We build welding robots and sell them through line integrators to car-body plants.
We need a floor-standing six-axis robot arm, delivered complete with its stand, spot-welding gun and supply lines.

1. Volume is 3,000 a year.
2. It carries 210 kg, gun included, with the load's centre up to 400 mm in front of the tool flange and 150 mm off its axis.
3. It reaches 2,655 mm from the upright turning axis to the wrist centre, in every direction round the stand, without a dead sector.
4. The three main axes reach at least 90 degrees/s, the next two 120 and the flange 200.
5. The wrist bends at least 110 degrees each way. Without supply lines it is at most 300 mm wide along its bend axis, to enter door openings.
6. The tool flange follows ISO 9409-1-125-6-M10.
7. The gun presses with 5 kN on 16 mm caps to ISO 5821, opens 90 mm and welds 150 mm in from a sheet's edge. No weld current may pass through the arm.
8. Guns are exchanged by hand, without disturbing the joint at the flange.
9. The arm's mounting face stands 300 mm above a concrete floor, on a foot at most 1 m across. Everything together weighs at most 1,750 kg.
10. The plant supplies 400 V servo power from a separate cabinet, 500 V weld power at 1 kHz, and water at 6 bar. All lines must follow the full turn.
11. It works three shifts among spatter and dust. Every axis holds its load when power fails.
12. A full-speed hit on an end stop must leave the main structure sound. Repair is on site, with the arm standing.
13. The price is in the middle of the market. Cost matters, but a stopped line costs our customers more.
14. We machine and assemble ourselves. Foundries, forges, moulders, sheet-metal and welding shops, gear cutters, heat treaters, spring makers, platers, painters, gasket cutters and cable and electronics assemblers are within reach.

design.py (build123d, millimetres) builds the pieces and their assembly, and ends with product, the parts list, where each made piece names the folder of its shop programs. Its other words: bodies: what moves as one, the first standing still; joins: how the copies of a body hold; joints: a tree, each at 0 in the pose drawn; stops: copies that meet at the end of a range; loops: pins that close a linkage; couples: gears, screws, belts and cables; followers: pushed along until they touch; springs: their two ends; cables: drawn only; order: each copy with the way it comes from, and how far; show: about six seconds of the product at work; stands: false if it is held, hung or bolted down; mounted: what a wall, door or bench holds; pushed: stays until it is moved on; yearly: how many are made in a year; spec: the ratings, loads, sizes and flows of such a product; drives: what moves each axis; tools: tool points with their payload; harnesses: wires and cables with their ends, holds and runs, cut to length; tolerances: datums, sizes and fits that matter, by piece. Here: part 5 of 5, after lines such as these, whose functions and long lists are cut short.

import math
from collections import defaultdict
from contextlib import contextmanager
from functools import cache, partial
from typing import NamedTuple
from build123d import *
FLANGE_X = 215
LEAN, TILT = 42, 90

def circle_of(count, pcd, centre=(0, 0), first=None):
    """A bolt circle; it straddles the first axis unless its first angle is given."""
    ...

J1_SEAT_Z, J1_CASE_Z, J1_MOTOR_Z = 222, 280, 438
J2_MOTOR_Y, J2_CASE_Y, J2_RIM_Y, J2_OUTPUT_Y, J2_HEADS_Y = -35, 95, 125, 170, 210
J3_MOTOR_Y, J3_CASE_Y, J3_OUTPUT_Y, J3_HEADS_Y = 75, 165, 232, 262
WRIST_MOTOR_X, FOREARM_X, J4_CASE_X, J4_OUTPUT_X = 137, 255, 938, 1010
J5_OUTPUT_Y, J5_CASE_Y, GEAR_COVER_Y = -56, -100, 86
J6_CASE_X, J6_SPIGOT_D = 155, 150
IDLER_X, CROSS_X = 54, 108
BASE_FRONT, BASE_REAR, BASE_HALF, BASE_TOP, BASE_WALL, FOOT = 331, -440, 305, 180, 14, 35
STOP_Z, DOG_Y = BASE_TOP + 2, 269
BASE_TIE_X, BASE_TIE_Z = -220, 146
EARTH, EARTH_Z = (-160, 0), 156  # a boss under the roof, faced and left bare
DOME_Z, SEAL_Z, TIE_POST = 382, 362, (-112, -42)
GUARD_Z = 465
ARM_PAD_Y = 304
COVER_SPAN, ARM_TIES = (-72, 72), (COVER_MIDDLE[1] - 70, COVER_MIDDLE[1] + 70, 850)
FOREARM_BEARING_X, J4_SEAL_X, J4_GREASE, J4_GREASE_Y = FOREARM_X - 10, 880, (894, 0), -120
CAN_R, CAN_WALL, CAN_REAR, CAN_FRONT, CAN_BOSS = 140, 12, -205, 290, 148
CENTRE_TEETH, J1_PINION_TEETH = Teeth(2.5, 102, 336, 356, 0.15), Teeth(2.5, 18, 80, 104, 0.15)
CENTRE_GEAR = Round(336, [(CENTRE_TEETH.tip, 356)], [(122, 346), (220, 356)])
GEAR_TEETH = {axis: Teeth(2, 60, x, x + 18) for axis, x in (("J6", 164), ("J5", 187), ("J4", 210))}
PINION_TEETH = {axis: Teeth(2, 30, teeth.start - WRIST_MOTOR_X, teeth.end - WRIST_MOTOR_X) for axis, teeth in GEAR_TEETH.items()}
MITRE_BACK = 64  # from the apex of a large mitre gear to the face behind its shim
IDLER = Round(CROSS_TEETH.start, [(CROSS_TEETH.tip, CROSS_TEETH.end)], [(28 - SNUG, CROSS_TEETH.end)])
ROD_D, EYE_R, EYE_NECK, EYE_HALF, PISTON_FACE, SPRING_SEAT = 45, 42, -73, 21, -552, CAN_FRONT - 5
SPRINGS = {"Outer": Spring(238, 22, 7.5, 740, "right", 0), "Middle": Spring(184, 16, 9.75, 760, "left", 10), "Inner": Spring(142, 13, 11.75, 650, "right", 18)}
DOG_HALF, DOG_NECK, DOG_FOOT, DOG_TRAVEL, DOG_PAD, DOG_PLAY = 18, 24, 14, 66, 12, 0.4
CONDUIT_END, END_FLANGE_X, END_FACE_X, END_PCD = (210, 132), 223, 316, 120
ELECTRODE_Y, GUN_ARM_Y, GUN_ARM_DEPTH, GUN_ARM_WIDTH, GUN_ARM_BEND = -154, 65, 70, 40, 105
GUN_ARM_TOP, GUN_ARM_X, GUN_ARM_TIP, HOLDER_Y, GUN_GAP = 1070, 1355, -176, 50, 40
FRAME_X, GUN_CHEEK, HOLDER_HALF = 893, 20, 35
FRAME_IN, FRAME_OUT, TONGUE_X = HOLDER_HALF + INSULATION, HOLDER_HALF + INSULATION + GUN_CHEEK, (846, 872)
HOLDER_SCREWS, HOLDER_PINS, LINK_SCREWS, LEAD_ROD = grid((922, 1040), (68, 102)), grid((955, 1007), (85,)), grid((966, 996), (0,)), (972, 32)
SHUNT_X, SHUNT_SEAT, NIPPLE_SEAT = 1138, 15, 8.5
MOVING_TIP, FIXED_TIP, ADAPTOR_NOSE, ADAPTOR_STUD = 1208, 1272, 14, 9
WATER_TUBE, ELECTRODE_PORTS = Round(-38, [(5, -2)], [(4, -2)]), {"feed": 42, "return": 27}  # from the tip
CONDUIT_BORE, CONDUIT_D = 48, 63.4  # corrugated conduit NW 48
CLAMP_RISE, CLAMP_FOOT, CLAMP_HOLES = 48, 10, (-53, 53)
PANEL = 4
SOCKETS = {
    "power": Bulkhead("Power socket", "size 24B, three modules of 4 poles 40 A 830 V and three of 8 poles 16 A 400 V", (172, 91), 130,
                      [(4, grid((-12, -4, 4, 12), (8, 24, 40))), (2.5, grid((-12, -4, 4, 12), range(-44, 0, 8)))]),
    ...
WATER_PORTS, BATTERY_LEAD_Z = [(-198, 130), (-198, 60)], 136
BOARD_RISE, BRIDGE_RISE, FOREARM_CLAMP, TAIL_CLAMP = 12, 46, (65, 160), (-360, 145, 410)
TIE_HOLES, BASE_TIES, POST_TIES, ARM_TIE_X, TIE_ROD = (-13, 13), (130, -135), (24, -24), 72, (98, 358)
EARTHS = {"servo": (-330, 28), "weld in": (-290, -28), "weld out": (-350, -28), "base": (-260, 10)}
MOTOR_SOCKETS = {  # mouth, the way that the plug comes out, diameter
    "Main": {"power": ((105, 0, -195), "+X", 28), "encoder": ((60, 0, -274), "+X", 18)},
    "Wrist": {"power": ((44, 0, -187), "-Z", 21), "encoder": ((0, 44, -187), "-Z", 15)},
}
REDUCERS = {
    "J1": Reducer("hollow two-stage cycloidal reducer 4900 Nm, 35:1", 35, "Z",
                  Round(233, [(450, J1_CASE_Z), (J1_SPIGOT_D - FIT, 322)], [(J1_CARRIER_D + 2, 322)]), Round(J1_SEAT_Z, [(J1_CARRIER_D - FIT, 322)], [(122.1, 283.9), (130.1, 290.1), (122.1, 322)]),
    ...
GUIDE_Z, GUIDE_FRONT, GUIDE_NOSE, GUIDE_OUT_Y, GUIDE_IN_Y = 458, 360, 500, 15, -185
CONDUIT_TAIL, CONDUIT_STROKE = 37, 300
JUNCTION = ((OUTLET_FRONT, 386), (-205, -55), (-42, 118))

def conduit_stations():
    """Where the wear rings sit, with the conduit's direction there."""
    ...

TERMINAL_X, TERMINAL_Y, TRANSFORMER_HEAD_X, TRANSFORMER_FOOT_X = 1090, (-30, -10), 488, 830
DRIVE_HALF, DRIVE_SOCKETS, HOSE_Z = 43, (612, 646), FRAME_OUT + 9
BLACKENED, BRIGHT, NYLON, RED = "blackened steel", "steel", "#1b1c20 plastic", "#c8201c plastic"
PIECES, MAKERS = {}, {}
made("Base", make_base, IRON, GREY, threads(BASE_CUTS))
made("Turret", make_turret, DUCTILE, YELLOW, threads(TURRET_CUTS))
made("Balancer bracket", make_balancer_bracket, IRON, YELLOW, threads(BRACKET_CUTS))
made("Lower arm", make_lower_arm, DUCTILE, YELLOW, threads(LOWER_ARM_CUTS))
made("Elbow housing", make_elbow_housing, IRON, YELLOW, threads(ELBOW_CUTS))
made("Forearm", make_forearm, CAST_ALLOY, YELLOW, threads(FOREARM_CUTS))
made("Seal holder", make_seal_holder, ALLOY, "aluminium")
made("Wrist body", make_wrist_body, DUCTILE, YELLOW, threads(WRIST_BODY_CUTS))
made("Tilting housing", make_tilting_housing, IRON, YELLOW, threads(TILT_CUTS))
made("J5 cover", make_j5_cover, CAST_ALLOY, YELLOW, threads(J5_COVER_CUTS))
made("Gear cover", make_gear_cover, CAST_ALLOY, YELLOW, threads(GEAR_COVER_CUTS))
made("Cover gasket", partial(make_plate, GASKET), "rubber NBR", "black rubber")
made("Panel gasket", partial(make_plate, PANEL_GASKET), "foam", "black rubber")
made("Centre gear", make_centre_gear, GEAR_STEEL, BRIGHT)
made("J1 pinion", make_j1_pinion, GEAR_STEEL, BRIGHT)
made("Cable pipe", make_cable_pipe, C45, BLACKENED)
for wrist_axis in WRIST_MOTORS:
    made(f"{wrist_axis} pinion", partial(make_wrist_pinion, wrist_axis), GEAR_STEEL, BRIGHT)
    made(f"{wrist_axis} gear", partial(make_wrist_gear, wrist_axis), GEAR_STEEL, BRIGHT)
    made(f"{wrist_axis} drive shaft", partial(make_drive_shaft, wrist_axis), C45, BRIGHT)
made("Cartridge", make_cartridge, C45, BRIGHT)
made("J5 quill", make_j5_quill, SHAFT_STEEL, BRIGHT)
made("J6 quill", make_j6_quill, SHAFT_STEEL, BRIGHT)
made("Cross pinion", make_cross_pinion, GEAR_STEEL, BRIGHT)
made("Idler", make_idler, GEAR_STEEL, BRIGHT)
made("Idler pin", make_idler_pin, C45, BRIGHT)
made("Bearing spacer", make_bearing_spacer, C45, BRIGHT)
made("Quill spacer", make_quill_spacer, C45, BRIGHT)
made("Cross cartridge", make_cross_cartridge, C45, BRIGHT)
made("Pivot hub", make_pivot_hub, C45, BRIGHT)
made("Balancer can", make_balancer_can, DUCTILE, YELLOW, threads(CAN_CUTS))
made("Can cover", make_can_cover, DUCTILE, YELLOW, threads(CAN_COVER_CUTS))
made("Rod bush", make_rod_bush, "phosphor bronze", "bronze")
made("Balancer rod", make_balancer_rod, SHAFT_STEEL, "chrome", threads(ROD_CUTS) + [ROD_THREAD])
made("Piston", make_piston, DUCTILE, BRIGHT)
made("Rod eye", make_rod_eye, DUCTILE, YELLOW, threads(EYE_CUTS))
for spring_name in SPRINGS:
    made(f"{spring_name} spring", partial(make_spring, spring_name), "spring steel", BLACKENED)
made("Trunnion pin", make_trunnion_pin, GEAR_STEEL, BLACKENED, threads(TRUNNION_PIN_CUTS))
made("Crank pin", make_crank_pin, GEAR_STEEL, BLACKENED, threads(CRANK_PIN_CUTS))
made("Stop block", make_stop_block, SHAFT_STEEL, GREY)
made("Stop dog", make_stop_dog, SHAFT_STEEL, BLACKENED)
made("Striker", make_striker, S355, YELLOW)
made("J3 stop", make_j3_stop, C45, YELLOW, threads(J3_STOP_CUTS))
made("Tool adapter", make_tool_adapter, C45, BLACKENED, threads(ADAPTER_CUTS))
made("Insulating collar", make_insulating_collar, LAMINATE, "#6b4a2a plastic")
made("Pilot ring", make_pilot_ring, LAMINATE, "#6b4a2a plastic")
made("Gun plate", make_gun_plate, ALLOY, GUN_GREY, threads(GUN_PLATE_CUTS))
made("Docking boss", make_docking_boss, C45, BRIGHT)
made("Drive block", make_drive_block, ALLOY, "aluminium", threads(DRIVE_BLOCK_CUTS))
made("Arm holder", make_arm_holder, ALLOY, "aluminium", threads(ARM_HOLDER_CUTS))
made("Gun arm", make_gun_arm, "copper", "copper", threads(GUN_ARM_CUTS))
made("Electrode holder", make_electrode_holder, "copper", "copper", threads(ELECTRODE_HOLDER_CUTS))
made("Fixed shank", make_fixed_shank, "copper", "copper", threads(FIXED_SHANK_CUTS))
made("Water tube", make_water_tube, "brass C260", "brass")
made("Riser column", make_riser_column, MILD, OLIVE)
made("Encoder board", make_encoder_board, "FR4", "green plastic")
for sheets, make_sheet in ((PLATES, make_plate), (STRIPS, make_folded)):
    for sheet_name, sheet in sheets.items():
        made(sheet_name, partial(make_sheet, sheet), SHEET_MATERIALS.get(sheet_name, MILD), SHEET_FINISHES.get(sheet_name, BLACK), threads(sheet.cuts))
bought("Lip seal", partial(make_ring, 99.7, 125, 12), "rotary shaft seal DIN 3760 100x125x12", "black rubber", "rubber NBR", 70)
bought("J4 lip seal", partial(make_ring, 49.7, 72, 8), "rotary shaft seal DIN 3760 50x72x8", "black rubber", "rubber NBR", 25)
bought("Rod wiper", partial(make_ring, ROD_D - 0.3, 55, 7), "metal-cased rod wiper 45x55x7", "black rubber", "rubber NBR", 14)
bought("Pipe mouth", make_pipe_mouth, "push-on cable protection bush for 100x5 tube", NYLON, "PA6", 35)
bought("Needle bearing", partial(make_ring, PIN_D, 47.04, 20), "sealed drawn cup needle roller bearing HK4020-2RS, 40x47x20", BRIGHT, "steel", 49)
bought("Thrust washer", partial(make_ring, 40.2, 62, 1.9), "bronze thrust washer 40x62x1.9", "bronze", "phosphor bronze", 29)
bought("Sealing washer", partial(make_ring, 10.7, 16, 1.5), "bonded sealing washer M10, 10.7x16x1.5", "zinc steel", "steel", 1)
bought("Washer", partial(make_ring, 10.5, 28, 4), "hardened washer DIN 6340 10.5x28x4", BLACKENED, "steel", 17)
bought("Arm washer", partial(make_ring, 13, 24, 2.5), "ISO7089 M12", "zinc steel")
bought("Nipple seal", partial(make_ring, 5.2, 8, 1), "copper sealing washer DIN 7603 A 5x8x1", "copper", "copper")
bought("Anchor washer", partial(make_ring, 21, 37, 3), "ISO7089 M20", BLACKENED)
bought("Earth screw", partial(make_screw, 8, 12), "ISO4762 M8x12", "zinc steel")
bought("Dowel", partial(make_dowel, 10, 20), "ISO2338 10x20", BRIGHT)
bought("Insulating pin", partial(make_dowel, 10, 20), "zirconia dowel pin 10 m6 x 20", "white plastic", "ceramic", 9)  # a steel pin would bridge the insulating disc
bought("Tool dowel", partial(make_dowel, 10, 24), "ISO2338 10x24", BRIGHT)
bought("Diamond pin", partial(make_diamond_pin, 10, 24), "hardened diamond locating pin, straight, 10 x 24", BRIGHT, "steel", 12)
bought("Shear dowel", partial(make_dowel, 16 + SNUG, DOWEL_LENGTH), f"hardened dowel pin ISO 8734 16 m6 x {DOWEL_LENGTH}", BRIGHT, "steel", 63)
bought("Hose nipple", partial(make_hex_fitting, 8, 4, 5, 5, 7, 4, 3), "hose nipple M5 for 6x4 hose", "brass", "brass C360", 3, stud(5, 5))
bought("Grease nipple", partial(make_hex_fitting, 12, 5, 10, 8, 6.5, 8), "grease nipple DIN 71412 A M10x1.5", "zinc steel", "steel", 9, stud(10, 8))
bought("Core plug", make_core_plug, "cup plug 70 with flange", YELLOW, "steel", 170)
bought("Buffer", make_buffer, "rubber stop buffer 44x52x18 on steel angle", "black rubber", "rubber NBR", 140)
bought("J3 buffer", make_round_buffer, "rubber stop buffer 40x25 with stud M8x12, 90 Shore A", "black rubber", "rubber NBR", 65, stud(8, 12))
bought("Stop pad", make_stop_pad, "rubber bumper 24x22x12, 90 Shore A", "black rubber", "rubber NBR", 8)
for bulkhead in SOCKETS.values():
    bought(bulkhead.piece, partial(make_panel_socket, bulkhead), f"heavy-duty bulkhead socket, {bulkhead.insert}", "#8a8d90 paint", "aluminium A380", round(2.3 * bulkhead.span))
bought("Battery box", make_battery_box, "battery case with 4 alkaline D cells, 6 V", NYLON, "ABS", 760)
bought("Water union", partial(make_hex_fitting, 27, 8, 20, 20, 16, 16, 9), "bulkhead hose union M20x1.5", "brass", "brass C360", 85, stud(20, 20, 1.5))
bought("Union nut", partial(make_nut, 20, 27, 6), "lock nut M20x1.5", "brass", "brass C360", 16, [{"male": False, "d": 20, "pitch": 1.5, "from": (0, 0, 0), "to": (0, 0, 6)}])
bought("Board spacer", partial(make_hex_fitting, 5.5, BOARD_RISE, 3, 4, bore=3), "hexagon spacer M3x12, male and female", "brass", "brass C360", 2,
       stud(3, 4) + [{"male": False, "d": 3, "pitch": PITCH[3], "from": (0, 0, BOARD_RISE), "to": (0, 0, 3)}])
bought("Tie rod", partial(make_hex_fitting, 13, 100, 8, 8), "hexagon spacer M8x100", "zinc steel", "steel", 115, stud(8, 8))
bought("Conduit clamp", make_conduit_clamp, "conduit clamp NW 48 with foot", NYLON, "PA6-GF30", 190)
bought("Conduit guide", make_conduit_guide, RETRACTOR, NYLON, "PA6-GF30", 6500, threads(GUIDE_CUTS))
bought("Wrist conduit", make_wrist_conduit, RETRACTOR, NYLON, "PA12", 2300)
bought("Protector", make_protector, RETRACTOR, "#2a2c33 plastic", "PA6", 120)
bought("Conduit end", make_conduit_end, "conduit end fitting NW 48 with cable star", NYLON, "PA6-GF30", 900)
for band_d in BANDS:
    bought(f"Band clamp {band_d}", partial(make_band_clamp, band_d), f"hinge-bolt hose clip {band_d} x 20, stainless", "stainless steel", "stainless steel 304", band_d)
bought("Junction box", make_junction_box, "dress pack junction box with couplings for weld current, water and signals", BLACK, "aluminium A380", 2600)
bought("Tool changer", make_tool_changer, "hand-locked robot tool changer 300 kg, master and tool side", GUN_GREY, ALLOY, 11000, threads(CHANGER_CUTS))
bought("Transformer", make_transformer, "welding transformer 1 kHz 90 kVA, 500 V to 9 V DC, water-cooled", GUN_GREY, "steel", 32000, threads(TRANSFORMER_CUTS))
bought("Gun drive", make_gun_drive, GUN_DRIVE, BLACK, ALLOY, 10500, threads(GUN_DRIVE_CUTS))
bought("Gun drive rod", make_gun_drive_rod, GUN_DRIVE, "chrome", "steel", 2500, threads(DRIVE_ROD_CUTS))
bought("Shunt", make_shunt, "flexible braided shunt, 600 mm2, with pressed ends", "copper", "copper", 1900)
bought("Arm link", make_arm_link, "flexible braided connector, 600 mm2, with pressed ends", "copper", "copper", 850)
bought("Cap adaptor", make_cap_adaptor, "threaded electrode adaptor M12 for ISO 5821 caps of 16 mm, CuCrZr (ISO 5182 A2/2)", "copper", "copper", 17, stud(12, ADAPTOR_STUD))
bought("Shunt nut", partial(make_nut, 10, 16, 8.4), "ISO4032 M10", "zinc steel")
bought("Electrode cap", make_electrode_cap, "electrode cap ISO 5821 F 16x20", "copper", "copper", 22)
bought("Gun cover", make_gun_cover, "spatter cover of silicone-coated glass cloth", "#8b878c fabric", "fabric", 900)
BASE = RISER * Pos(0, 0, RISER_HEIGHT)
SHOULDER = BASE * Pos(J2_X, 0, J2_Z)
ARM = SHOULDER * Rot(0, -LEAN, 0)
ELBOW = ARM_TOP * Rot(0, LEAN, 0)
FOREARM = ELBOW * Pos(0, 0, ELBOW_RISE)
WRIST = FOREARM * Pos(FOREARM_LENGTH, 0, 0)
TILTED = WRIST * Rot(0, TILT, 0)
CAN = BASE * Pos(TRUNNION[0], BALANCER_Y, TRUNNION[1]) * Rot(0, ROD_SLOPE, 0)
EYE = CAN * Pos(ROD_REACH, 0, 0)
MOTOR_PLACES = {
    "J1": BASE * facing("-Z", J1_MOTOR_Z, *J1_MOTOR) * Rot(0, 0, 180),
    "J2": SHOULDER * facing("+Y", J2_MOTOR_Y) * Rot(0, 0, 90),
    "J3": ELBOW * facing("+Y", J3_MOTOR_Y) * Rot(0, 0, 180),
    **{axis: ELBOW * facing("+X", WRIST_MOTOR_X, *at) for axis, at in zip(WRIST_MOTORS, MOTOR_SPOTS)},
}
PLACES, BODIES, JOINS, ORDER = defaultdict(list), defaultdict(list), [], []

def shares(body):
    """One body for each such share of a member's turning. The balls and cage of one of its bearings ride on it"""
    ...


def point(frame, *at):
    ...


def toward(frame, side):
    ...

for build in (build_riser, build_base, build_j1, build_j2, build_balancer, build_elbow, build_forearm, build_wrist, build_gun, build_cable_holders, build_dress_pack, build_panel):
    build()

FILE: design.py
def copies(name):
    piece = MAKERS[name]()
    return [place * piece for place in PLACES[name]]


# ---------------------------------------------------------------- wiring
AXES = list(MOTOR_PLACES)
MOTOR_CORES = {"U": "red", "V": "white", "W": "black", "PE": "green-yellow", "BKP": "brown 0.5 mm2", "BKM": "blue 0.5 mm2"}
# The contacts of those cores in the 5 + PE inserts. The leading earth contact, which is bonded to the shell, is the third of an M23 and the last of an M17.
MOTOR_CONTACTS = {"M23 6": (1, 2, 6, 3, 4, 5), "M17 6": (1, 2, 3, 6, 4, 5)}
ENCODER_CORES = {"+5V": ("red", 0.3), "GND": ("black", 0.3), "VBAT": ("orange", 0.01), "{}_REQ": ("white", 0.02), "{}_XREQ": ("brown", 0.02), "SCREEN": ("grey", 0)}  # the last is the screen's drain wire
ENCODER_CABLE, ENCODER_PLUG = {"kind": "6x0.34 screened twisted-pair robot cable", "d": 6}, "M12 8"
CONTROLLER_PINS = [net.format(axis) for axis in AXES for net in list(ENCODER_CORES)[3:5]] + ["VIN", "VIN", "GND", "GND", "SCREEN"]
MOTOR_CABLES = {"Main": (4, 12.5, 16, "M23 6"), "Wrist": (1.5, 9.5, 7, "M17 6")}  # mm2, diameter, amps, plug
EARTH_WIRE = "25 mm2 flex 600 V green-yellow"
DRESS_LINES, LEAD_ENDS = ("weld", "servo", "feed", "return", "encoder"), ("lead", "lead", "fitting", "fitting", "lead")
GUN_CORES = [[net if net == "PE" else f"GUN_{net}", str(pin), str(pin), colour, {"PE": 0, "BKP": 0.4, "BKM": 0.4}.get(net, 5)] for pin, (net, colour) in zip(MOTOR_CONTACTS["M23 6"], MOTOR_CORES.items())]
GUN_ENCODER_CORES = [["GUN_" + net.removeprefix("{}_"), str(pin), str(pin), *core] for pin, (net, core) in enumerate(ENCODER_CORES.items(), 1)]
DRESS_CABLES = [{"from": f"{name} in", "to": f"{name} out", **cable} for name, cable in zip(DRESS_LINES, (
    {"kind": "3x25 robot cable", "d": 21, "cores": [["WELD_U", "1", "1", "black", 70], ["WELD_V", "2", "2", "brown", 70], ["PE", "3", "3", "green-yellow", 0]]},
    {"kind": "6x0.75 screened 600 V robot cable, orange", "d": 9, "cores": GUN_CORES}, {"kind": "blue PU hose", "d": 14}, {"kind": "red PU hose", "d": 14},
    {**ENCODER_CABLE, "cores": GUN_ENCODER_CORES}))]


def end(copy, by, frame, at, side, **more):
    return {"on": copy, "by": by, "at": point(frame, *at), "out": toward(frame, side), **more}


def hold(how, copy, frame, at, side):
    return {**({how: copy} if how else {}), "at": point(frame, *at), "along": toward(frame, side)}


def led(frame, *spots):
    return [point(frame, *at) for at in spots]


def sleeved(*via):
    return {"via": list(via), "cover": "grey sleeve"}


def conduit(*via):
    return {"via": list(via), "cover": f"conduit {CONDUIT_BORE}"}


def panel_end(name, by, **more):
    return end(f"{SOCKETS[name].piece}-1", by, BASE, (BASE_REAR - PANEL + 8, *SOCKETS[name].at), "+X", row=(0, 0, 1), **more)


def earth_end(name, side):
    return end(f"Earth screw-{2 + list(EARTHS).index(name)}", "ring M8", BASE, (*EARTHS[name], BASE_TIE_Z), side, row=(0, 0, -1))


def under_j1(side):
    """The way from a tie in the base, down into the riser, and up J1's axis."""
    return led(BASE, *((x, side * y, z) for x, y, z in ((-135, 135, 40), (-140, 150, -110), (-75, 90, -215), (0, 22, -110), (0, 22, 170), (0, 22, 390))))


def arm_harness():
    """From the connector panel through the J1 pipe, round the shoulder, up the lower arm and round the elbow."""
    # J1 twists the 1430 mm that hang between the ties at base and post by 130 degrees a metre at most. The encoder cables bear 330; the motor leads are loose cores there, and bear 1100.
    # The loop at the elbow stands free of the hub, so that it follows J3's whole range without a guide
    post = (TIE_POST[1] + POST_TIES[0], 562)
    ends = {"power": panel_end("power", "heavy-duty 37", amps=16), "earth": earth_end("servo", "+Y"),
            "major axes": {"board": "Encoder board-1", "ref": "J2"}, "wrist axes": {"board": "Encoder board-1", "ref": "J3"},
            "jackets": {"by": "strip", "body": "turret", **hold(None, None, BASE, (-205, *post), "-X")}}
    cables, wires = [], [["PE", "power.37", "earth.1", "4 mm2 green-yellow"]]
    for k, axis in enumerate(AXES):
        size, number = ("Main", "Wrist")[k // 3], k % 3 + 1
        mm2, d, amps, plug = MOTOR_CABLES[size]
        for name, by, part in (("power", plug, "housing" if size == "Main" else "cap"), ("encoder", ENCODER_PLUG, "cap")):
            ends[f"{axis} {name}"] = end(f"{size} motor {part}-{number}", by, MOTOR_PLACES[axis], *MOTOR_SOCKETS[size][name][:2], keyed="length and label")
        cores = []
        for pin, (net, colour) in enumerate(MOTOR_CORES.items(), 1):
            pole, section, load = (4 * k + pin, mm2, amps * (net != "PE")) if pin <= 4 else (20 + 2 * k + pin, 0.5, 0.4)
            net = net if net == "PE" else f"{axis}_{net}"
            wires.append([net, f"power.{pole}", f"jackets.{pole}", f"{section} mm2 flex PTFE 600 V {colour.split()[0]}", load])
            cores.append([net, str(pole), str(MOTOR_CONTACTS[plug][pin - 1]), colour, load])
        cables += [{"kind": f"6x{mm2} PTFE robot cable", "d": d, "from": "jackets", "to": f"{axis} power", "cores": cores},
                   {**ENCODER_CABLE, "from": ("major axes", "wrist axes")[k // 3], "to": f"{axis} encoder",
                    "cores": [[net.format(axis), str(len(ENCODER_CORES) * (k % 3) + pin), str(pin), *core] for pin, (net, core) in enumerate(ENCODER_CORES.items(), 1)]}]
    holds = {
        "fan": hold(None, None, BASE, (BASE_TIE_X - 40, BASE_TIES[0], BASE_TIE_Z - 14), "+X"),
        "base": hold("tie", "Base tie bar-1", BASE, (BASE_TIE_X, BASE_TIES[0], BASE_TIE_Z - 14), "+X") | {"after": "@connector panel"},
        "post": hold("tie", "Tie post-1", BASE, (-162, *post), "-X"),
        "turret fork": hold(None, None, BASE, (-235, *post), "-X"),
        "motor fork": hold(None, None, BASE, (-235, -275, 520), "+X"),
        "guard": hold("tie", "Cable guard-1", BASE, (175, 330.5, GUARD_Z), "+X"),
        **{f"arm {k}": hold("tie", f"Arm tie bar-{k}", ARM, (ARM_TIE_X, ARM_PAD_Y + 18.5, z), "+Z") for k, z in enumerate(ARM_TIES, 1)},
        "elbow": hold("tie", "Tie rod-1", ELBOW, (TIE_ROD[0], 60, TIE_ROD[1] + 22), "-Y"),
        "wrist fork": hold(None, None, ELBOW, (-40, -30, 378), "-X"),
        "elbow fork": hold(None, None, ELBOW, (-170, -165, 250), (-0.6, 0, -0.8)),
    }
    runs = [
        ["power", 150, "fan"], ["power", 200, "earth"], ["major axes", 255, "fan"], ["wrist axes", 230, "fan"],
        sleeved("fan", 40, "base", 1430, *under_j1(1), *led(BASE, (-30, 5, 535)), "post", 43, "jackets"), sleeved("jackets", 30, "turret fork"),
        sleeved("turret fork", 370, *led(BASE, (-350, -150, 540)), "motor fork"),
        ["motor fork", 390, *led(BASE, (-150, -300, 560), (-240, -240, 630)), "J1 power"],
        ["motor fork", 420, *led(BASE, (-150, -300, 600), (-200, -230, 705)), "J1 encoder"],
        ["motor fork", 625, *led(BASE, (0, -280, 480), (230, -250, 425)), "J2 power"],
        ["motor fork", 605, *led(BASE, (0, -300, 500), (240, -309, 500)), "J2 encoder"],
        sleeved("turret fork", 838, *led(BASE, (-330, -10, 500), (-300, 70, 440), (-150, 140, 402), (0, 270, 420)), "guard", 885,
                *led(BASE, (270, 325, 480), (345, 318, 610), (295, 322, 770)), "arm 1", 141, "arm 2", 246, "arm 3", 930,
                *led(ELBOW, (-5, 330, -70), (-55, 330, 40), (-10, 315, 190), (80, 220, 345)), "elbow", 205, *led(ELBOW, (75, -10, 379)), "wrist fork"),
        sleeved("wrist fork", 275, *led(ELBOW, (-80, -150, 340)), "elbow fork"),
        *(["wrist fork", length, *led(ELBOW, (-165, y, 345)), plug] for plug, y, length in (("J5 power", -45, 250), ("J5 encoder", -45, 295), ("J6 power", 70, 285), ("J6 encoder", 70, 270))),
        ["elbow fork", 310, "J3 power"], ["elbow fork", 300, "J3 encoder"], ["elbow fork", 200, "J4 power"], ["elbow fork", 140, "J4 encoder"],
    ]
    return {"name": "Arm", "after": "Tie rod-1", "ends": ends, "holds": holds, "runs": runs, "cables": cables, "wires": wires}


def panel_leads():
    controller = {"name": "Encoder lead", "after": "Encoder board-1",
                  "ends": {"socket": panel_end("encoders", "heavy-duty 18", amps=10), "board": {"board": "Encoder board-1", "ref": "J1"}},
                  "runs": [["socket", 265, *led(BASE, (-300, 65, 60), (-345, -5, 50)), "board"]],
                  "cables": [{"kind": "17x0.34 screened twisted-pair cable", "d": 9, "from": "socket", "to": "board",
                              "cores": [[net, str(pin), str(pin), *{"VIN": ("red", 0.9), "GND": ("black", 0.9), "SCREEN": ("grey", 0)}.get(net, (("brown", "white")[pin % 2], 0.02))]
                                        for pin, net in enumerate(CONTROLLER_PINS, 1)]}]}
    battery = {"name": "Battery lead", "after": "Encoder board-1",
               "ends": {"cells": end("Battery box-1", "lead", BASE, (BASE_REAR - PANEL, 0, BATTERY_LEAD_Z), "+X", row=(0, 1, 0), pitch=3), "board": {"board": "Encoder board-1", "ref": "J4"}},
               "runs": [["cells", 90, *led(BASE, (-405, 0, 134), (-395, 0, 118)), "board"]],
               "wires": [["BAT", "cells.1", "board.1", "AWG24 red", 0.01], ["GND", "cells.2", "board.2", "AWG24 black", 0.01]]}
    bond = {"name": "Earth bond", "after": "Earth screw-1",
            "ends": {"base": end("Earth screw-1", "ring M8", BASE, (*EARTH, EARTH_Z), "+X", row=(0, 0, -1)), "bar": earth_end("base", "+X")},
            "runs": [["base", 450, *led(BASE, (-110, 0, 100), (-130, 0, -10), (-190, 5, -10), (-210, 10, 90)), "bar"]], "wires": [["PE", "base.1", "bar.1", EARTH_WIRE]]}
    return [controller, battery, bond]


def lower_dress_pack():
    """Weld current, cooling water and the gun's motor and encoder cables, from the connector panel to the junction box on the elbow."""
    # A loop that hangs into the riser spreads J1's twist over 1500 mm: 125 degrees a metre, where its 12 mm hoses bear 165
    front = JUNCTION[0][1]
    ends = {"weld in": panel_end("weld", "heavy-duty 3", amps=100), "servo in": panel_end("gun", "heavy-duty 12", amps=10),
            "weld out": end("Junction box-1", "heavy-duty 3", ELBOW, (front, -130, 85), "+X", row=(0, 1, 0), amps=100),
            "servo out": end("Junction box-1", "M23 6", ELBOW, (front, -130, 35), "+X"), "encoder out": end("Junction box-1", ENCODER_PLUG, ELBOW, (front, -130, 0), "+X"),
            "earth in": earth_end("weld in", "-Y"), "earth out": earth_end("weld out", "-Y")}
    encoder = {**DRESS_CABLES[4], "from": "servo in", "cores": [[net, str(len(GUN_CORES) + int(pin)), pin, *core] for net, _, pin, *core in GUN_ENCODER_CORES]}
    for k, (name, at) in enumerate(zip(("feed", "return"), WATER_PORTS)):
        ends[f"{name} in"] = end(f"Water union-{k + 1}", "fitting", BASE, (BASE_REAR - PANEL + 20, at[0], at[1] + 3), "+X")
        ends[f"{name} out"] = end("Junction box-1", "fitting", ELBOW, (front, -72 - 116 * k, 90), "+X")
    holds = {"fan": hold(None, None, BASE, (BASE_TIE_X - 40, BASE_TIES[1], BASE_TIE_Z - 18.5), "+X"),
             "base": hold("tie", "Base tie bar-1", BASE, (BASE_TIE_X, BASE_TIES[1], BASE_TIE_Z - 18.5), "+X") | {"after": "@connector panel"},
             "post": hold("tie", "Tie post-1", BASE, (-162, TIE_POST[1] + POST_TIES[1], 566.5), "-X"),
             "cuff": hold(None, None, BASE, (TAIL_CLAMP[0], 20, TAIL_CLAMP[2] + CLAMP_RISE), "+Y"),
             **{f"clamp {k}": hold("by", f"Conduit clamp-{k}", place, (0, 0, CLAMP_RISE), "+Y") for k, place in enumerate(PLACES["Conduit clamp"], 1)},
             "fork": hold(None, None, ELBOW, (600, -130, 170), "-Z")}
    runs = [*([f"{name} in", length, "fan"] for name, length in zip(DRESS_LINES, (140, 135, 190, 205))), ["weld in", 165, "earth in"], ["earth out", 150, "fan"],
            {"via": ["fan", 40, "base", 1500, *under_j1(-1), *led(BASE, (-45, -50, 540)), "post", 315, *led(BASE, (-290, -110, 560), (-370, -110, 490)), "cuff"], "cover": "sleeve"},
            conduit("cuff", 125, "clamp 1", 515, *led(BASE, (-333, 380, 496)), "clamp 2", 985, *led(BASE, (124, 450, 573), (235, 440, 594), (294, 420, 694), (257, 400, 830)), "clamp 3", 488, "clamp 4", 1260,
                    *led(ELBOW, (46, 420, 45), (32, 485, 170), (95, 505, 290), (205, 420, 345), (310, 250, 362), (355, 60, 360)), "clamp 5"),
            {"via": ["clamp 5", 500, *led(ELBOW, (400, -260, 350), (500, -240, 325), (580, -160, 265)), "fork"], "cover": "sleeve"},
            *(["fork", length, f"{name} out"] for name, length in zip(DRESS_LINES, (187, 220, 250, 250, 275)))]
    phases = [[net, f"weld in.{pin}", f"weld out.{pin}", f"25 mm2 flex 600 V {colour}", amps] for net, pin, _, colour, amps in DRESS_CABLES[0]["cores"][:2]]  # single cores bear J1's twist
    return {"name": "Lower dress pack", "after": "Junction box-1", "ends": ends, "holds": holds, "runs": runs, "cables": [DRESS_CABLES[1], *({**hose, "d": 12} for hose in DRESS_CABLES[2:4]), encoder],
            "wires": [*phases, ["PE", "weld in.3", "earth in.1", EARTH_WIRE], ["PE", "earth out.1", "weld out.3", EARTH_WIRE]]}


def upper_dress_pack():
    """Its rear leads, from the retraction housing down to the junction box."""
    side = JUNCTION[1][0]
    ends = {"weld in": end("Junction box-1", "heavy-duty 3", ELBOW, (330, side, 70), "-Y", row=(0, 0, 1), amps=100), "servo in": end("Junction box-1", "M23 6", ELBOW, (322, side, 10), "-Y"),
            "encoder in": end("Junction box-1", ENCODER_PLUG, ELBOW, (355, side, 10), "-Y"),
            **{f"{name} in": end("Junction box-1", "fitting", ELBOW, (x, side, -22), "-Y") for name, x in zip(DRESS_LINES[2:], (315, 345))},
            **{f"{name} out": end("Conduit guide-1", by, ELBOW, (GUIDE_FRONT + 24, *at), "+X")
               for name, by, at in zip(DRESS_LINES, LEAD_ENDS, circle_of(5, 32, (GUIDE_IN_Y, GUIDE_Z)))}}
    holds = {"fan": hold(None, None, ELBOW, (470, -370, 110), (0.9, 0, 0.4)), "fork": hold(None, None, ELBOW, (GUIDE_FRONT + 124, GUIDE_IN_Y, GUIDE_Z), "-X")}
    runs = [*([f"{name} in", length, "fan"] for name, length in zip(DRESS_LINES, (214, 236, 290, 270, 230))),
            {"via": ["fan", 585, *led(ELBOW, (630, -300, 230), (610, -210, 400)), "fork"], "cover": "sleeve"}, *(["fork", 102, f"{name} out"] for name in DRESS_LINES)]
    return {"name": "Upper dress pack", "ends": ends, "holds": holds, "runs": runs, "cables": DRESS_CABLES}


def gun_leads():
    """Its front leads hang from the conduit's end in one tied loop. That lies behind the fixed arm, where no work reaches, and is tied to the gun's frame on its way up."""
    head, rising = TRANSFORMER_HEAD_X, (LEAD_ROD[1] + 26, FRAME_OUT + 84)
    ends = {**{f"{name} in": end("Conduit end-1", by, TILTED, (END_FACE_X, *at), "+X") for name, by, at in zip(DRESS_LINES, LEAD_ENDS, [*reversed(circle_of(4, 52, CONDUIT_END, 225)), CONDUIT_END])},
            "weld out": end("Transformer-1", "heavy-duty 3", TILTED, (head, -20, 150), "+X", row=(0, 1, 0), amps=100),
            **{f"{name} out": end("Transformer-1", "fitting", TILTED, (head, 50, z), "+X") for name, z in (("feed", 135), ("return", 168))},
            **{f"{name} out": end("Gun drive-1", plug, TILTED, (x, ELECTRODE_Y, DRIVE_HALF), "+Z") for name, plug, x in zip(("servo", "encoder"), ("M23 6", ENCODER_PLUG), DRIVE_SOCKETS)}}
    holds = {"fan": hold(None, None, TILTED, (1000, CONDUIT_END[0], 122), "+X"), "rod": hold("tie", "Tie rod-2", TILTED, (LEAD_ROD[0], *rising), "-X"),
             "fork": hold(None, None, TILTED, (LEAD_ROD[0] - 60, *rising), "-X")}
    runs = [*([f"{name} in", 686, "fan"] for name in DRESS_LINES),
            {"via": ["fan", 1480, *led(TILTED, (1560, 235, 103), (1690, 150, 115), (1560, 62, 135)), "rod", 60, "fork"], "cover": "ties"},
            ["fork", 390, "weld out"], ["fork", 435, "feed out"], ["fork", 435, "return out"],
            *(["fork", 440, *led(TILTED, (x + 130, 10, 160), (x + 30, -100, 165)), f"{name} out"] for name, x in zip(("servo", "encoder"), DRIVE_SOCKETS))]
    return {"name": "Gun leads", "after": "Gun cover-1", "ends": ends, "holds": holds, "runs": runs, "cables": DRESS_CABLES}


def electrode_hoses():
    """Feed and return from the transformer's water manifold to each electrode, in silicone-coated glass sleeves against spatter."""
    def hose(name, nipple, x, port, via, holds):
        return {"name": name, "after": "Arm washer-1", "holds": holds, "runs": [sleeved("manifold", *via, "electrode")],
                "ends": {"manifold": end("Transformer-1", "fitting", TILTED, (TRANSFORMER_FOOT_X, *port), "+X"),
                         "electrode": end(f"Hose nipple-{nipple}", "fitting", TILTED, (x, ELECTRODE_Y + NIPPLE_SEAT + 9, 0), "+Y")},
                "cables": [{"kind": "black PU hose 6x4", "d": 6, "from": "manifold", "to": "electrode"}]}

    for k, (name, depth) in enumerate(ELECTRODE_PORTS.items()):
        yield hose(f"Moving electrode {name}", 1 + k, MOVING_TIP - depth, (-62 + 18 * k, -HOSE_Z), [(410, 435)[k], *led(TILTED, (1000, -60 + 18 * k, -80), (1090, -58 + 18 * k, -42), (1155 + 12 * k, -66 + 14 * k, -15))], {})
        side = (-1, 1)[k]
        beside = side * (GUN_ARM_WIDTH / 2 + 4.5)
        ties = {"upper tie": hold("tie", "Gun arm-1", TILTED, (1262, GUN_ARM_Y - 5, beside), "+X"),
                "lower tie": hold("tie", "Gun arm-1", TILTED, (GUN_ARM_X - 5, -28, beside), "-Y")}
        via = [442, *led(TILTED, (980, 8, side * HOSE_Z), (1090, 20, side * 38)), "upper tie", 139, "lower tie", 131 + 3 * k, *led(TILTED, (1320 - 4 * k, -75, side * 27))]
        yield hose(f"Fixed electrode {name}", 3 + k, FIXED_TIP + depth, (8, side * HOSE_Z), via, ties)


# Supply, from the controller's and the weld timer's cabinets, which are left out:
#   400 V three-phase from a six-axis servo amplifier with breaker, 16 A at rated torque (45 A peak) to each of J1 to J3 and 7 A (16 A) to each of J4 to J6, by the power socket and one cable a motor
#     (poles 1 to 12 of that socket are the 40 A contacts of J1 to J3, 13 to 24 serve the wrist motors, 25 to 36 the brakes, and 37 is its frame)
#   90 V DC, 0.4 A to each spring brake, from the amplifier's brake output in the same cables; the emergency stop opens the amplifier's contactor and drops the brakes
#   5 V DC, 1.8 A to the encoder board by the encoder socket; fused there, and on to each encoder with its serial pair in a screened cable
#   6 V from four D cells on the panel, through a fuse and a diode on the board, keeps the encoders' counts
#   protective earth by the power socket to each motor, and by both the power and the weld socket to the panel's earth bar; from there 25 mm2 to the base and 25 mm2 to the transformer
#   the encoder cables' screens end on the board, whose plated holes and brass spacers earth them on the panel
#   500 V at 1 kHz, 70 A equivalent, from the weld timer with its breaker and earth-leakage trip, by the weld socket and the dress pack to the gun's transformer, which gives the bare electrodes 9 V
#   400 V, 5 A and the brake's 90 V from the seventh amplifier, by the gun socket and the dress pack to the gun drive; its encoder has a screened cable and plugs of its own
HARNESSES = [*panel_leads(), arm_harness(), lower_dress_pack(), upper_dress_pack(), gun_leads(), *electrode_hoses()]
# The upper dress pack is bought ready-made. This is the bight of its conduit round the wrist, which pulls the rest out of the retraction housing.
# Its five lines (37 mm together, in a bore of 48) are part of that unit, and are laid here only outside the conduit
# The ranges of J4 and J6 are the bare arm's; a cell narrows them in the controller to what its dress pack allows.
LAST_RING = ELBOW * Location(conduit_stations()[-1].offset(22))
RETRACTED_CONDUIT = {"d": CONDUIT_D, "finish": NYLON, "through": [
    ["conduit", LAST_RING.position, toward(LAST_RING, "+Z")], ["tool", point(TILTED, 150, *CONDUIT_END), toward(TILTED, "+X")]]}
# The loose end of the strap that draws the gun's cover shut
COVER_STRAP = {"d": 10, "finish": "black fabric", "through": [["tool", point(TILTED, x, 0, z), toward(TILTED, along)]
                                                              for x, z, along in ((505, -92, "-Z"), (565, -160, (0.85, 0, -0.5)), (660, -192, (0.9, 0, -0.4)), (695, -290, "-Z"))]}


# ---------------------------------------------------------------- joints and drives
def joint(name, on, moves, frame, side, kind="hinge", **more):
    return {"name": name, "type": kind, "on": on, "moves": moves, "at": frame.position, "axis": toward(frame, side), **more}


def wheel(body, on, frame, side):
    return joint(body, on, body, frame, side)


def wheels(body, on, frame, side):
    """The hinges in series of a member of the wrist's differential: their angles add up."""
    chain = [on, *shares(body), body]
    return [wheel(moves, carrier, frame, side) for carrier, moves in zip(chain, chain[1:])]

def reduced(follows, axis, ratio):
    return {"follows": follows, "drive": axis, "ratio": ratio, "between": [f"{axis} reducer input-1", f"{axis} reducer carrier-1"], "unit": True}


def geared(follows, drive, ratio, *between):
    return {"follows": follows, "drive": drive, "ratio": ratio, "between": list(between)}


def servo(axis, size, number, rated, peak, speed, **more):
    return {"joint": axis, "by": [f"{size} motor stator-{number}", f"{size} motor rotor-{number}"], "rated": rated, "peak": peak, "speed": speed, "brake": True, **more}


JOINTS = [
    joint("J1", "base", "turret", BASE * Pos(0, 0, J1_CASE_Z), "+Z", range=[-185, 185]),
    joint("J2", "turret", "arm", SHOULDER * Pos(0, J2_RIM_Y, 0), "+Y", range=[LEAN - 60, LEAN + 76], after={"J3": 90}),  # each of these two limits the other
    joint("J3", "arm", "elbow", ELBOW * Pos(0, J3_CASE_Y, 0), "-Y", range=[LEAN - 79, LEAN + 180], after={"J4": -90, "J2": LEAN + 38}),
    joint("J4", "elbow", "wrist", FOREARM * Pos(J4_CASE_X, 0, 0), "+X", range=[-360, 360]),
    joint("J5", "wrist", "tilt", WRIST, "+Y", range=[-125 - TILT, 125 - TILT], after={"J3": 60, "J2": 60, "J6": -37}),  # with the dress plate beside the forearm
    joint("J6", "tilt", "tool", TILTED * Pos(J6_CASE_X, 0, 0), "+X", range=[-360, 360]),
    # The drive's rod guides the electrode; the braided shunt only bends along with it
    joint("gun", "tool", "electrode", TILTED * Pos(FRAME_X, ELECTRODE_Y, 0), "+X", "slide", range=[GUN_GAP - 100, GUN_GAP], flexes="Shunt-1"),
    joint("balancer", "turret", "can", CAN, "+Y", range=[-42, 4]),
    joint("balancer rod", "can", "rod", CAN * Pos(CAN_FRONT, 0, 0), "+X", "slide", range=[-85, 120]),
    joint("retraction", "elbow", "conduit", ELBOW * Pos(GUIDE_NOSE, GUIDE_OUT_Y, GUIDE_Z), "+X", "slide", range=[0, CONDUIT_STROKE], holds_by="load"),
    joint("stop dog", "base", "dog", BASE * Pos(0, DOG_Y, STOP_Z + DOG_FOOT), "+X", "slide", range=[-DOG_TRAVEL, DOG_TRAVEL]),
    wheel("centre gear", "turret", BASE * Pos(0, 0, CENTRE_GEAR.start), "+Z"),
    *(hinge for axis, place in MOTOR_PLACES.items() for hinge in wheels(f"{axis} rotor", "turret" if axis in ("J1", "J2") else "elbow", place, "+Z")),
    wheel("J4 shaft", "elbow", FOREARM * Pos(FOREARM_BEARING_X, 0, 0), "+X"),
    *(hinge for axis in ("J5", "J6") for hinge in wheels(f"{axis} shaft", "wrist", WRIST * Pos(-MITRE_BACK, 0, 0), "+X")),
    wheel("J5 input", "tilt", WRIST * Pos(0, J5_CASE_Y, 0), "+Y"),
    wheel("upper cross shaft", "tilt", WRIST * Pos(0, GEAR_COVER_Y, 0), "+Y"),
    wheel("idler", "tilt", TILTED * Pos(IDLER_X, IDLER.start, 0), "+Y"),
    wheel("lower cross shaft", "tilt", TILTED * Pos(CROSS_X, GEAR_COVER_Y, 0), "+Y"),
    wheel("J6 input", "tilt", TILTED * Pos(J6_CASE_X, 0, 0), "+X"),
]
RATIO = {axis: unit.ratio for axis, unit in REDUCERS.items()}
COUPLES = [
    reduced("centre gear", "J1", -RATIO["J1"]),
    geared("J1 rotor", "centre gear", CENTRE_TEETH.count / J1_PINION_TEETH.count, "J1 pinion-1", "Centre gear-1"),
    reduced("J2 rotor", "J2", RATIO["J2"]),
    reduced("J3 rotor", "J3", RATIO["J3"]),
    reduced("J4 shaft", "J4", RATIO["J4"]),
    reduced("J5 input", "J5", -RATIO["J5"]),
    geared("J5 shaft", "J5", RATIO["J5"] - 1, "Large mitre gear-1", "Large mitre gear-2"),
    reduced("J6 input", "J6", RATIO["J6"]),
    geared("lower cross shaft", "J6 input", -1, "Small mitre gear-2", "Small mitre gear-4"),
    geared("idler", "lower cross shaft", -1, "Idler-1", "Cross pinion-2"),
    geared("upper cross shaft", "idler", -1, "Cross pinion-1", "Idler-1"),
    *(geared(follows, drive, 1, "Small mitre gear-3", "Small mitre gear-1") for follows, drive in (("J6 shaft", "upper cross shaft"), ("J6 shaft with J5", "J5"))),
    *(geared(f"{axis} {rotor}", drive, -GEAR_TEETH[axis].count / PINION_TEETH[axis].count, f"{axis} pinion-1", f"{axis} gear-1") for axis, rotor, drive in (
        ("J4", "rotor", "J4 shaft"), ("J5", "rotor", "J5 shaft"), ("J5", "rotor with J4", "J4"),
        ("J6", "rotor", "J6 shaft"), ("J6", "rotor with J4", "J4"), ("J6", "rotor with J5", "J6 shaft with J5"))),
]
# For J1 to J3, rated is the motor's torque x ratio x 0.8. With 210 kg on a level forearm J3 holds 4100 N m, and J2, beside the balancer, 4800 at most in any pose;
# with the load's centre 300 mm off the flange, J2 holds its rated 5400.
# The J6 motor turns with J4 as well as with J5
DRIVES = [
    servo("J1", "Main", 1, 4700, 11000, 120), servo("J2", "Main", 2, 5400, 15000, 105), servo("J3", "Main", 3, 5200, 11000, 110),
    servo("J4", "Wrist", 1, 1360, 3000, 140), servo("J5", "Wrist", 2, 1360, 3000, 140, **{"with": "J4"}), servo("J6", "Wrist", 3, 735, 1600, 220, **{"with": "J5"}),
    {"joint": "gun", "by": ["Gun drive-1", "Gun drive rod-1"], "rated": 4500, "peak": 6000, "speed": 300, "brake": True},
]
FIRST_SPOT = {"J1": 35, "J2": 62, "J3": 52, "J4": 25, "J5": -55, "J6": 60}
SECOND_SPOT = {"J1": -25, "J2": 48, "J3": 58, "J4": -25, "J5": -35, "J6": -45}
SHOW = [
    {"move": {**FIRST_SPOT, "gun": -30}, "seconds": 1.5}, {"move": {"gun": GUN_GAP}, "seconds": 0.45}, {"move": {"gun": -30}, "seconds": 0.45},
    {"move": SECOND_SPOT, "seconds": 1.3}, {"move": {"gun": GUN_GAP}, "seconds": 0.45}, {"move": {"gun": 0}, "seconds": 0.35},
    {"move": dict.fromkeys(FIRST_SPOT, 0), "seconds": 1.5},
]


def plain(value):
    """The same data, with its vectors as lists."""
    if isinstance(value, Vector):
        return [round(part, 6) for part in value]
    if isinstance(value, dict):
        return {name: plain(part) for name, part in value.items()}
    return [plain(part) for part in value] if isinstance(value, (list, tuple)) else value


if __name__ == "__main__":
    assembly = Compound(children=[
        *copies("Riser foot"),  # Riser foot
        *copies("Riser column"),  # Riser column
        *copies("Riser gusset"),  # Riser gusset
        *copies("Riser top"),  # Riser top
        *copies("Shear dowel"),  # Shear dowel
        *copies("Base"),  # Base
        *copies("Earth screw"),  # Earth screw
        *copies("Anchor washer"),  # Anchor washer
        *copies("Screw M20x60"),  # Screw M20x60
        *copies("Set screw M12x12"),  # Set screw M12x12
        *copies("Stop dog"),  # Stop dog
        *copies("Stop block"),  # Stop block
        *copies("Stop pad"),  # Stop pad
        *copies("Screw M12x45"),  # Screw M12x45
        *copies("Cable pipe"),  # Cable pipe
        *copies("O-ring G95"),  # O-ring G95
        *copies("Screw M6x20"),  # Screw M6x20
        *copies("J1 reducer case"),  # J1 reducer case
        *copies("J1 reducer carrier"),  # J1 reducer carrier
        *copies("J1 reducer input"),  # J1 reducer input
        *copies("J1 reducer main bearing"),  # J1 reducer main bearing
        *copies("O-ring GS370"),  # O-ring GS370
        *copies("O-ring GS300"),  # O-ring GS300
        *copies("Screw M16x110"),  # Screw M16x110
        *copies("Centre gear"),  # Centre gear
        *copies("Screw M8x20"),  # Screw M8x20
        *copies("Turret"),  # Turret
        *copies("Lip seal"),  # Lip seal
        *copies("J1 pointer"),  # J1 pointer
        *copies("Screw M6x16"),  # Screw M6x16
        *copies("Screw M12x50"),  # Screw M12x50
        *copies("Striker"),  # Striker
        *copies("Grease nipple"),  # Grease nipple
        *copies("Set screw M8x10"),  # Set screw M8x10
        *copies("Pipe mouth"),  # Pipe mouth
        *copies("Tie post"),  # Tie post
        *copies("Screw M8x16"),  # Screw M8x16
        *copies("Main motor housing"),  # Main motor housing
        *copies("Main motor stator"),  # Main motor stator
        *copies("Main motor rotor"),  # Main motor rotor
        *copies("Main motor brake"),  # Main motor brake
        *copies("Main motor encoder"),  # Main motor encoder
        *copies("Main motor cap"),  # Main motor cap
        *copies("Main motor bearing"),  # Main motor bearing
        *copies("O-ring G120"),  # O-ring G120
        *copies("Key 10x8x36"),  # Key 10x8x36
        *copies("J1 pinion"),  # J1 pinion
        *copies("Screw M10x55"),  # Screw M10x55
        *copies("Screw M12x35"),  # Screw M12x35
        *copies("J2 reducer case"),  # J2 reducer case
        *copies("J2 reducer carrier"),  # J2 reducer carrier
        *copies("J2 reducer input"),  # J2 reducer input
        *copies("J2 reducer main bearing"),  # J2 reducer main bearing
        *copies("O-ring GS320"),  # O-ring GS320
        *copies("O-ring GS200"),  # O-ring GS200
        *copies("Screw M10x45"),  # Screw M10x45
        *copies("Buffer"),  # Buffer
        *copies("Screw M10x25"),  # Screw M10x25
        *copies("Lower arm"),  # Lower arm
        *copies("Core plug"),  # Core plug
        *copies("Screw M12x60"),  # Screw M12x60
        *copies("Dowel"),  # Dowel
        *copies("Balancer bracket"),  # Balancer bracket
        *copies("Screw M16x45"),  # Screw M16x45
        *copies("Balancer can"),  # Balancer can
        *copies("Needle bearing"),  # Needle bearing
        *copies("Balancer rod"),  # Balancer rod
        *copies("Piston"),  # Piston
        *copies("Outer spring"),  # Outer spring
        *copies("Middle spring"),  # Middle spring
        *copies("Inner spring"),  # Inner spring
        *copies("Can cover"),  # Can cover
        *copies("Rod bush"),  # Rod bush
        *copies("Rod wiper"),  # Rod wiper
        *copies("Screw M10x40"),  # Screw M10x40
        *copies("Balancer cap"),  # Balancer cap
        *copies("Rod eye"),  # Rod eye
        *copies("Thrust washer"),  # Thrust washer
        *copies("Trunnion pin"),  # Trunnion pin
        *copies("Screw M8x25"),  # Screw M8x25
        *copies("Crank pin"),  # Crank pin
        *copies("Elbow housing"),  # Elbow housing
        *copies("J3 reducer case"),  # J3 reducer case
        *copies("J3 reducer carrier"),  # J3 reducer carrier
        *copies("J3 reducer input"),  # J3 reducer input
        *copies("J3 reducer main bearing"),  # J3 reducer main bearing
        *copies("O-ring GS280"),  # O-ring GS280
        *copies("O-ring GS190"),  # O-ring GS190
        *copies("J3 stop"),  # J3 stop
        *copies("J3 buffer"),  # J3 buffer
        *copies("Shim 25x35x0.5"),  # Shim 25x35x0.5
        *copies("Tool dowel"),  # Tool dowel
        *copies("O-ring GS255"),  # O-ring GS255
        *copies("Forearm"),  # Forearm
        *copies("Seal holder"),  # Seal holder
        *copies("J4 lip seal"),  # J4 lip seal
        *copies("J4 reducer case"),  # J4 reducer case
        *copies("J4 reducer carrier"),  # J4 reducer carrier
        *copies("J4 reducer input"),  # J4 reducer input
        *copies("J4 reducer main bearing"),  # J4 reducer main bearing
        *copies("O-ring GS215"),  # O-ring GS215
        *copies("O-ring G125"),  # O-ring G125
        *copies("Washer M8"),  # Washer M8
        *copies("Screw M8x45"),  # Screw M8x45
        *copies("J4 drive shaft"),  # J4 drive shaft
        *copies("Bearing 6009 outer ring"),  # Bearing 6009 outer ring
        *copies("Bearing 6009 inner ring"),  # Bearing 6009 inner ring
        *copies("Bearing 6009 balls"),  # Bearing 6009 balls
        *copies("Key 5x5x16"),  # Key 5x5x16
        *copies("J4 gear"),  # J4 gear
        *copies("J5 drive shaft"),  # J5 drive shaft
        *copies("Bearing 6006 outer ring"),  # Bearing 6006 outer ring
        *copies("Bearing 6006 inner ring"),  # Bearing 6006 inner ring
        *copies("Bearing 6006 balls"),  # Bearing 6006 balls
        *copies("J5 gear"),  # J5 gear
        *copies("J6 drive shaft"),  # J6 drive shaft
        *copies("Bearing 6903 outer ring"),  # Bearing 6903 outer ring
        *copies("Bearing 6903 inner ring"),  # Bearing 6903 inner ring
        *copies("Bearing 6903 balls"),  # Bearing 6903 balls
        *copies("J6 gear"),  # J6 gear
        *copies("Bearing 6003 outer ring"),  # Bearing 6003 outer ring
        *copies("Bearing 6003 inner ring"),  # Bearing 6003 inner ring
        *copies("Bearing 6003 balls"),  # Bearing 6003 balls
        *copies("Washer M10"),  # Washer M10
        *copies("Wrist motor housing"),  # Wrist motor housing
        *copies("Wrist motor stator"),  # Wrist motor stator
        *copies("Wrist motor rotor"),  # Wrist motor rotor
        *copies("Wrist motor brake"),  # Wrist motor brake
        *copies("Wrist motor encoder"),  # Wrist motor encoder
        *copies("Wrist motor cap"),  # Wrist motor cap
        *copies("Wrist motor bearing"),  # Wrist motor bearing
        *copies("O-ring G85"),  # O-ring G85
        *copies("Key 6x6x25"),  # Key 6x6x25
        *copies("J4 pinion"),  # J4 pinion
        *copies("Screw M8x70"),  # Screw M8x70
        *copies("J5 pinion"),  # J5 pinion
        *copies("J6 pinion"),  # J6 pinion
        *copies("Wrist body"),  # Wrist body
        *copies("Tilting housing"),  # Tilting housing
        *copies("Pivot hub"),  # Pivot hub
        *copies("Bearing NKIA 5902 outer ring"),  # Bearing NKIA 5902 outer ring
        *copies("Bearing NKIA 5902 inner ring"),  # Bearing NKIA 5902 inner ring
        *copies("Bearing NKIA 5902 balls"),  # Bearing NKIA 5902 balls
        *copies("Bearing spacer"),  # Bearing spacer
        *copies("Screw M6x40"),  # Screw M6x40
        *copies("Bearing 6813 outer ring"),  # Bearing 6813 outer ring
        *copies("Bearing 6813 inner ring"),  # Bearing 6813 inner ring
        *copies("Bearing 6813 balls"),  # Bearing 6813 balls
        *copies("Cross pinion"),  # Cross pinion
        *copies("Shim 15x21x0.5"),  # Shim 15x21x0.5
        *copies("Small mitre gear"),  # Small mitre gear
        *copies("Cross cartridge"),  # Cross cartridge
        *copies("Screw M4x16"),  # Screw M4x16
        *copies("Idler"),  # Idler
        *copies("Bearing 6902 outer ring"),  # Bearing 6902 outer ring
        *copies("Bearing 6902 inner ring"),  # Bearing 6902 inner ring
        *copies("Bearing 6902 balls"),  # Bearing 6902 balls
        *copies("Idler pin"),  # Idler pin
        *copies("Shim 15x21x1.5"),  # Shim 15x21x1.5
        *copies("Cover gasket"),  # Cover gasket
        *copies("Gear cover"),  # Gear cover
        *copies("Screw M6x30"),  # Screw M6x30
        *copies("Cartridge"),  # Cartridge
        *copies("Bearing 6909 outer ring"),  # Bearing 6909 outer ring
        *copies("Bearing 6909 inner ring"),  # Bearing 6909 inner ring
        *copies("Bearing 6909 balls"),  # Bearing 6909 balls
        *copies("J5 quill"),  # J5 quill
        *copies("Shim 40x50x0.5"),  # Shim 40x50x0.5
        *copies("Key 6x6x16"),  # Key 6x6x16
        *copies("Large mitre gear"),  # Large mitre gear
        *copies("J6 quill"),  # J6 quill
        *copies("Quill spacer"),  # Quill spacer
        *copies("J5 reducer case"),  # J5 reducer case
        *copies("J5 reducer carrier"),  # J5 reducer carrier
        *copies("J5 reducer input"),  # J5 reducer input
        *copies("J5 reducer main bearing"),  # J5 reducer main bearing
        *copies("O-ring GS185"),  # O-ring GS185
        *copies("J6 reducer case"),  # J6 reducer case
        *copies("J6 reducer carrier"),  # J6 reducer carrier
        *copies("J6 reducer input"),  # J6 reducer input
        *copies("J6 reducer main bearing"),  # J6 reducer main bearing
        *copies("O-ring GS155"),  # O-ring GS155
        *copies("Screw M8x30"),  # Screw M8x30
        *copies("Sealing washer"),  # Sealing washer
        *copies("Screw M10x80"),  # Screw M10x80
        *copies("O-ring GS175"),  # O-ring GS175
        *copies("J5 cover"),  # J5 cover
        *copies("Screw M10x30"),  # Screw M10x30
        *copies("Screw M10x35"),  # Screw M10x35
        *copies("Insulating pin"),  # Insulating pin
        *copies("Pilot ring"),  # Pilot ring
        *copies("Insulating disc"),  # Insulating disc
        *copies("Tool adapter"),  # Tool adapter
        *copies("Insulating collar"),  # Insulating collar
        *copies("Washer"),  # Washer
        *copies("Diamond pin"),  # Diamond pin
        *copies("Dress plate"),  # Dress plate
        *copies("Conduit end"),  # Conduit end
        *copies("Band clamp 100"),  # Band clamp 100
        *copies("Band clamp 85"),  # Band clamp 85
        *copies("Tool changer"),  # Tool changer
        *copies("Gun plate"),  # Gun plate
        *copies("Transformer"),  # Transformer
        *copies("Arm holder"),  # Arm holder
        *copies("Arm link"),  # Arm link
        *copies("Insulating plate"),  # Insulating plate
        *copies("Gun cheek"),  # Gun cheek
        *copies("Gun hanger"),  # Gun hanger
        *copies("Docking boss"),  # Docking boss
        *copies("Docking plate"),  # Docking plate
        *copies("Drive block"),  # Drive block
        *copies("Gun drive"),  # Gun drive
        *copies("Gun drive rod"),  # Gun drive rod
        *copies("Screw M8x75"),  # Screw M8x75
        *copies("Electrode holder"),  # Electrode holder
        *copies("Water tube"),  # Water tube
        *copies("Cap adaptor"),  # Cap adaptor
        *copies("Electrode cap"),  # Electrode cap
        *copies("Nipple seal"),  # Nipple seal
        *copies("Hose nipple"),  # Hose nipple
        *copies("Shunt"),  # Shunt
        *copies("Shunt nut"),  # Shunt nut
        *copies("Gun arm"),  # Gun arm
        *copies("Fixed shank"),  # Fixed shank
        *copies("Arm washer"),  # Arm washer
        *copies("Arm tie bar"),  # Arm tie bar
        *copies("Cable guard"),  # Cable guard
        *copies("Screw M10x20"),  # Screw M10x20
        *copies("Elbow tie plate"),  # Elbow tie plate
        *copies("Tie rod"),  # Tie rod
        *copies("Cable cover"),  # Cable cover
        *copies("Tail plate"),  # Tail plate
        *copies("Tail stand"),  # Tail stand
        *copies("Conduit clamp"),  # Conduit clamp
        *copies("Turret clamp plate"),  # Turret clamp plate
        *copies("Clamp bridge"),  # Clamp bridge
        *copies("Screw M12x25"),  # Screw M12x25
        *copies("Forearm clamp plate"),  # Forearm clamp plate
        *copies("Outlet box"),  # Outlet box
        *copies("Outlet box lid"),  # Outlet box lid
        *copies("Junction box"),  # Junction box
        *copies("Screw M4x12"),  # Screw M4x12
        *copies("Guide plate"),  # Guide plate
        *copies("Protector"),  # Protector
        *copies("Conduit guide"),  # Conduit guide
        *copies("Wrist conduit"),  # Wrist conduit
        *copies("Gun cover"),  # Gun cover
        *copies("Screw M6x12"),  # Screw M6x12
        *copies("Connector panel"),  # Connector panel
        *copies("Base tie bar"),  # Base tie bar
        *copies("Panel gasket"),  # Panel gasket
        *copies("Power socket"),  # Power socket
        *copies("Panel socket"),  # Panel socket
        *copies("Gun socket"),  # Gun socket
        *copies("Weld socket"),  # Weld socket
        *copies("Battery box"),  # Battery box
        *copies("Screw M4x8"),  # Screw M4x8
        *copies("Water union"),  # Water union
        *copies("Union nut"),  # Union nut
        *copies("Board spacer"),  # Board spacer
        *copies("Encoder board"),  # Encoder board
        *copies("Screw M3x8"),  # Screw M3x8
    ])

product = plain({
    "name": "Six-axis spot-welding robot, 210 kg",
    "yearly": 3000,
    "pieces": PIECES,
    "bodies": BODIES,
    "joins": JOINS,
    "joints": JOINTS,
    "loops": [{"between": ["rod", "arm"], "at": EYE.position, "axis": toward(EYE, "+Y")}],
    "couples": COUPLES,
    "stops": [{"joint": "stop dog", "at": at, "between": ["Stop dog-1", f"Stop pad-{k}"]} for k, at in enumerate((DOG_TRAVEL, -DOG_TRAVEL), 1)],
    "followers": [{"joint": "stop dog", "between": ["Stop dog-1", "Striker-1"], "pushed": True}],
    "springs": [{"copy": f"{name} spring-1", "from": ["rod", point(EYE, PISTON_FACE + spring.step, 0, 0)], "to": ["can", point(CAN, SPRING_SEAT - spring.step, 0, 0)]}
                for name, spring in SPRINGS.items()],
    "drives": DRIVES,
    "tools": [{"on": "J6 reducer carrier-1", "at": point(TILTED, FLANGE_X, 0, 0), "payload_kg": 210}],
    # Each pair is lined up and screwed together, its two dowel holes are reamed through both pieces, and the two are marked as mates.
    # A mandrel lines up the trunnion bores of turret and bracket, and the bearing seats of elbow and forearm.
    "tolerances": {"together": [["Base", "Stop block"], ["Turret", "Balancer bracket"], ["Elbow housing", "Forearm"], ["Gun cheek", "Drive block"], ["Gun cheek", "Arm holder"]]},
    "harnesses": HARNESSES,
    "cables": [RETRACTED_CONDUIT, COVER_STRAP],
    "order": ORDER,
    "show": SHOW,
    "stands": False,
    "mounted": ["Riser foot-1"],
    "spec": {"grams": 1090000 + 245000 + 76000 + 30000,
             "flows": [{"of": "water", "bar": 6, "bore": 1, **{way_in: point(place, 0, 0, 6) for way_in, place in zip(("in", "out"), PLACES["Hose nipple"][k:])}} for k in (0, 2)]},
})
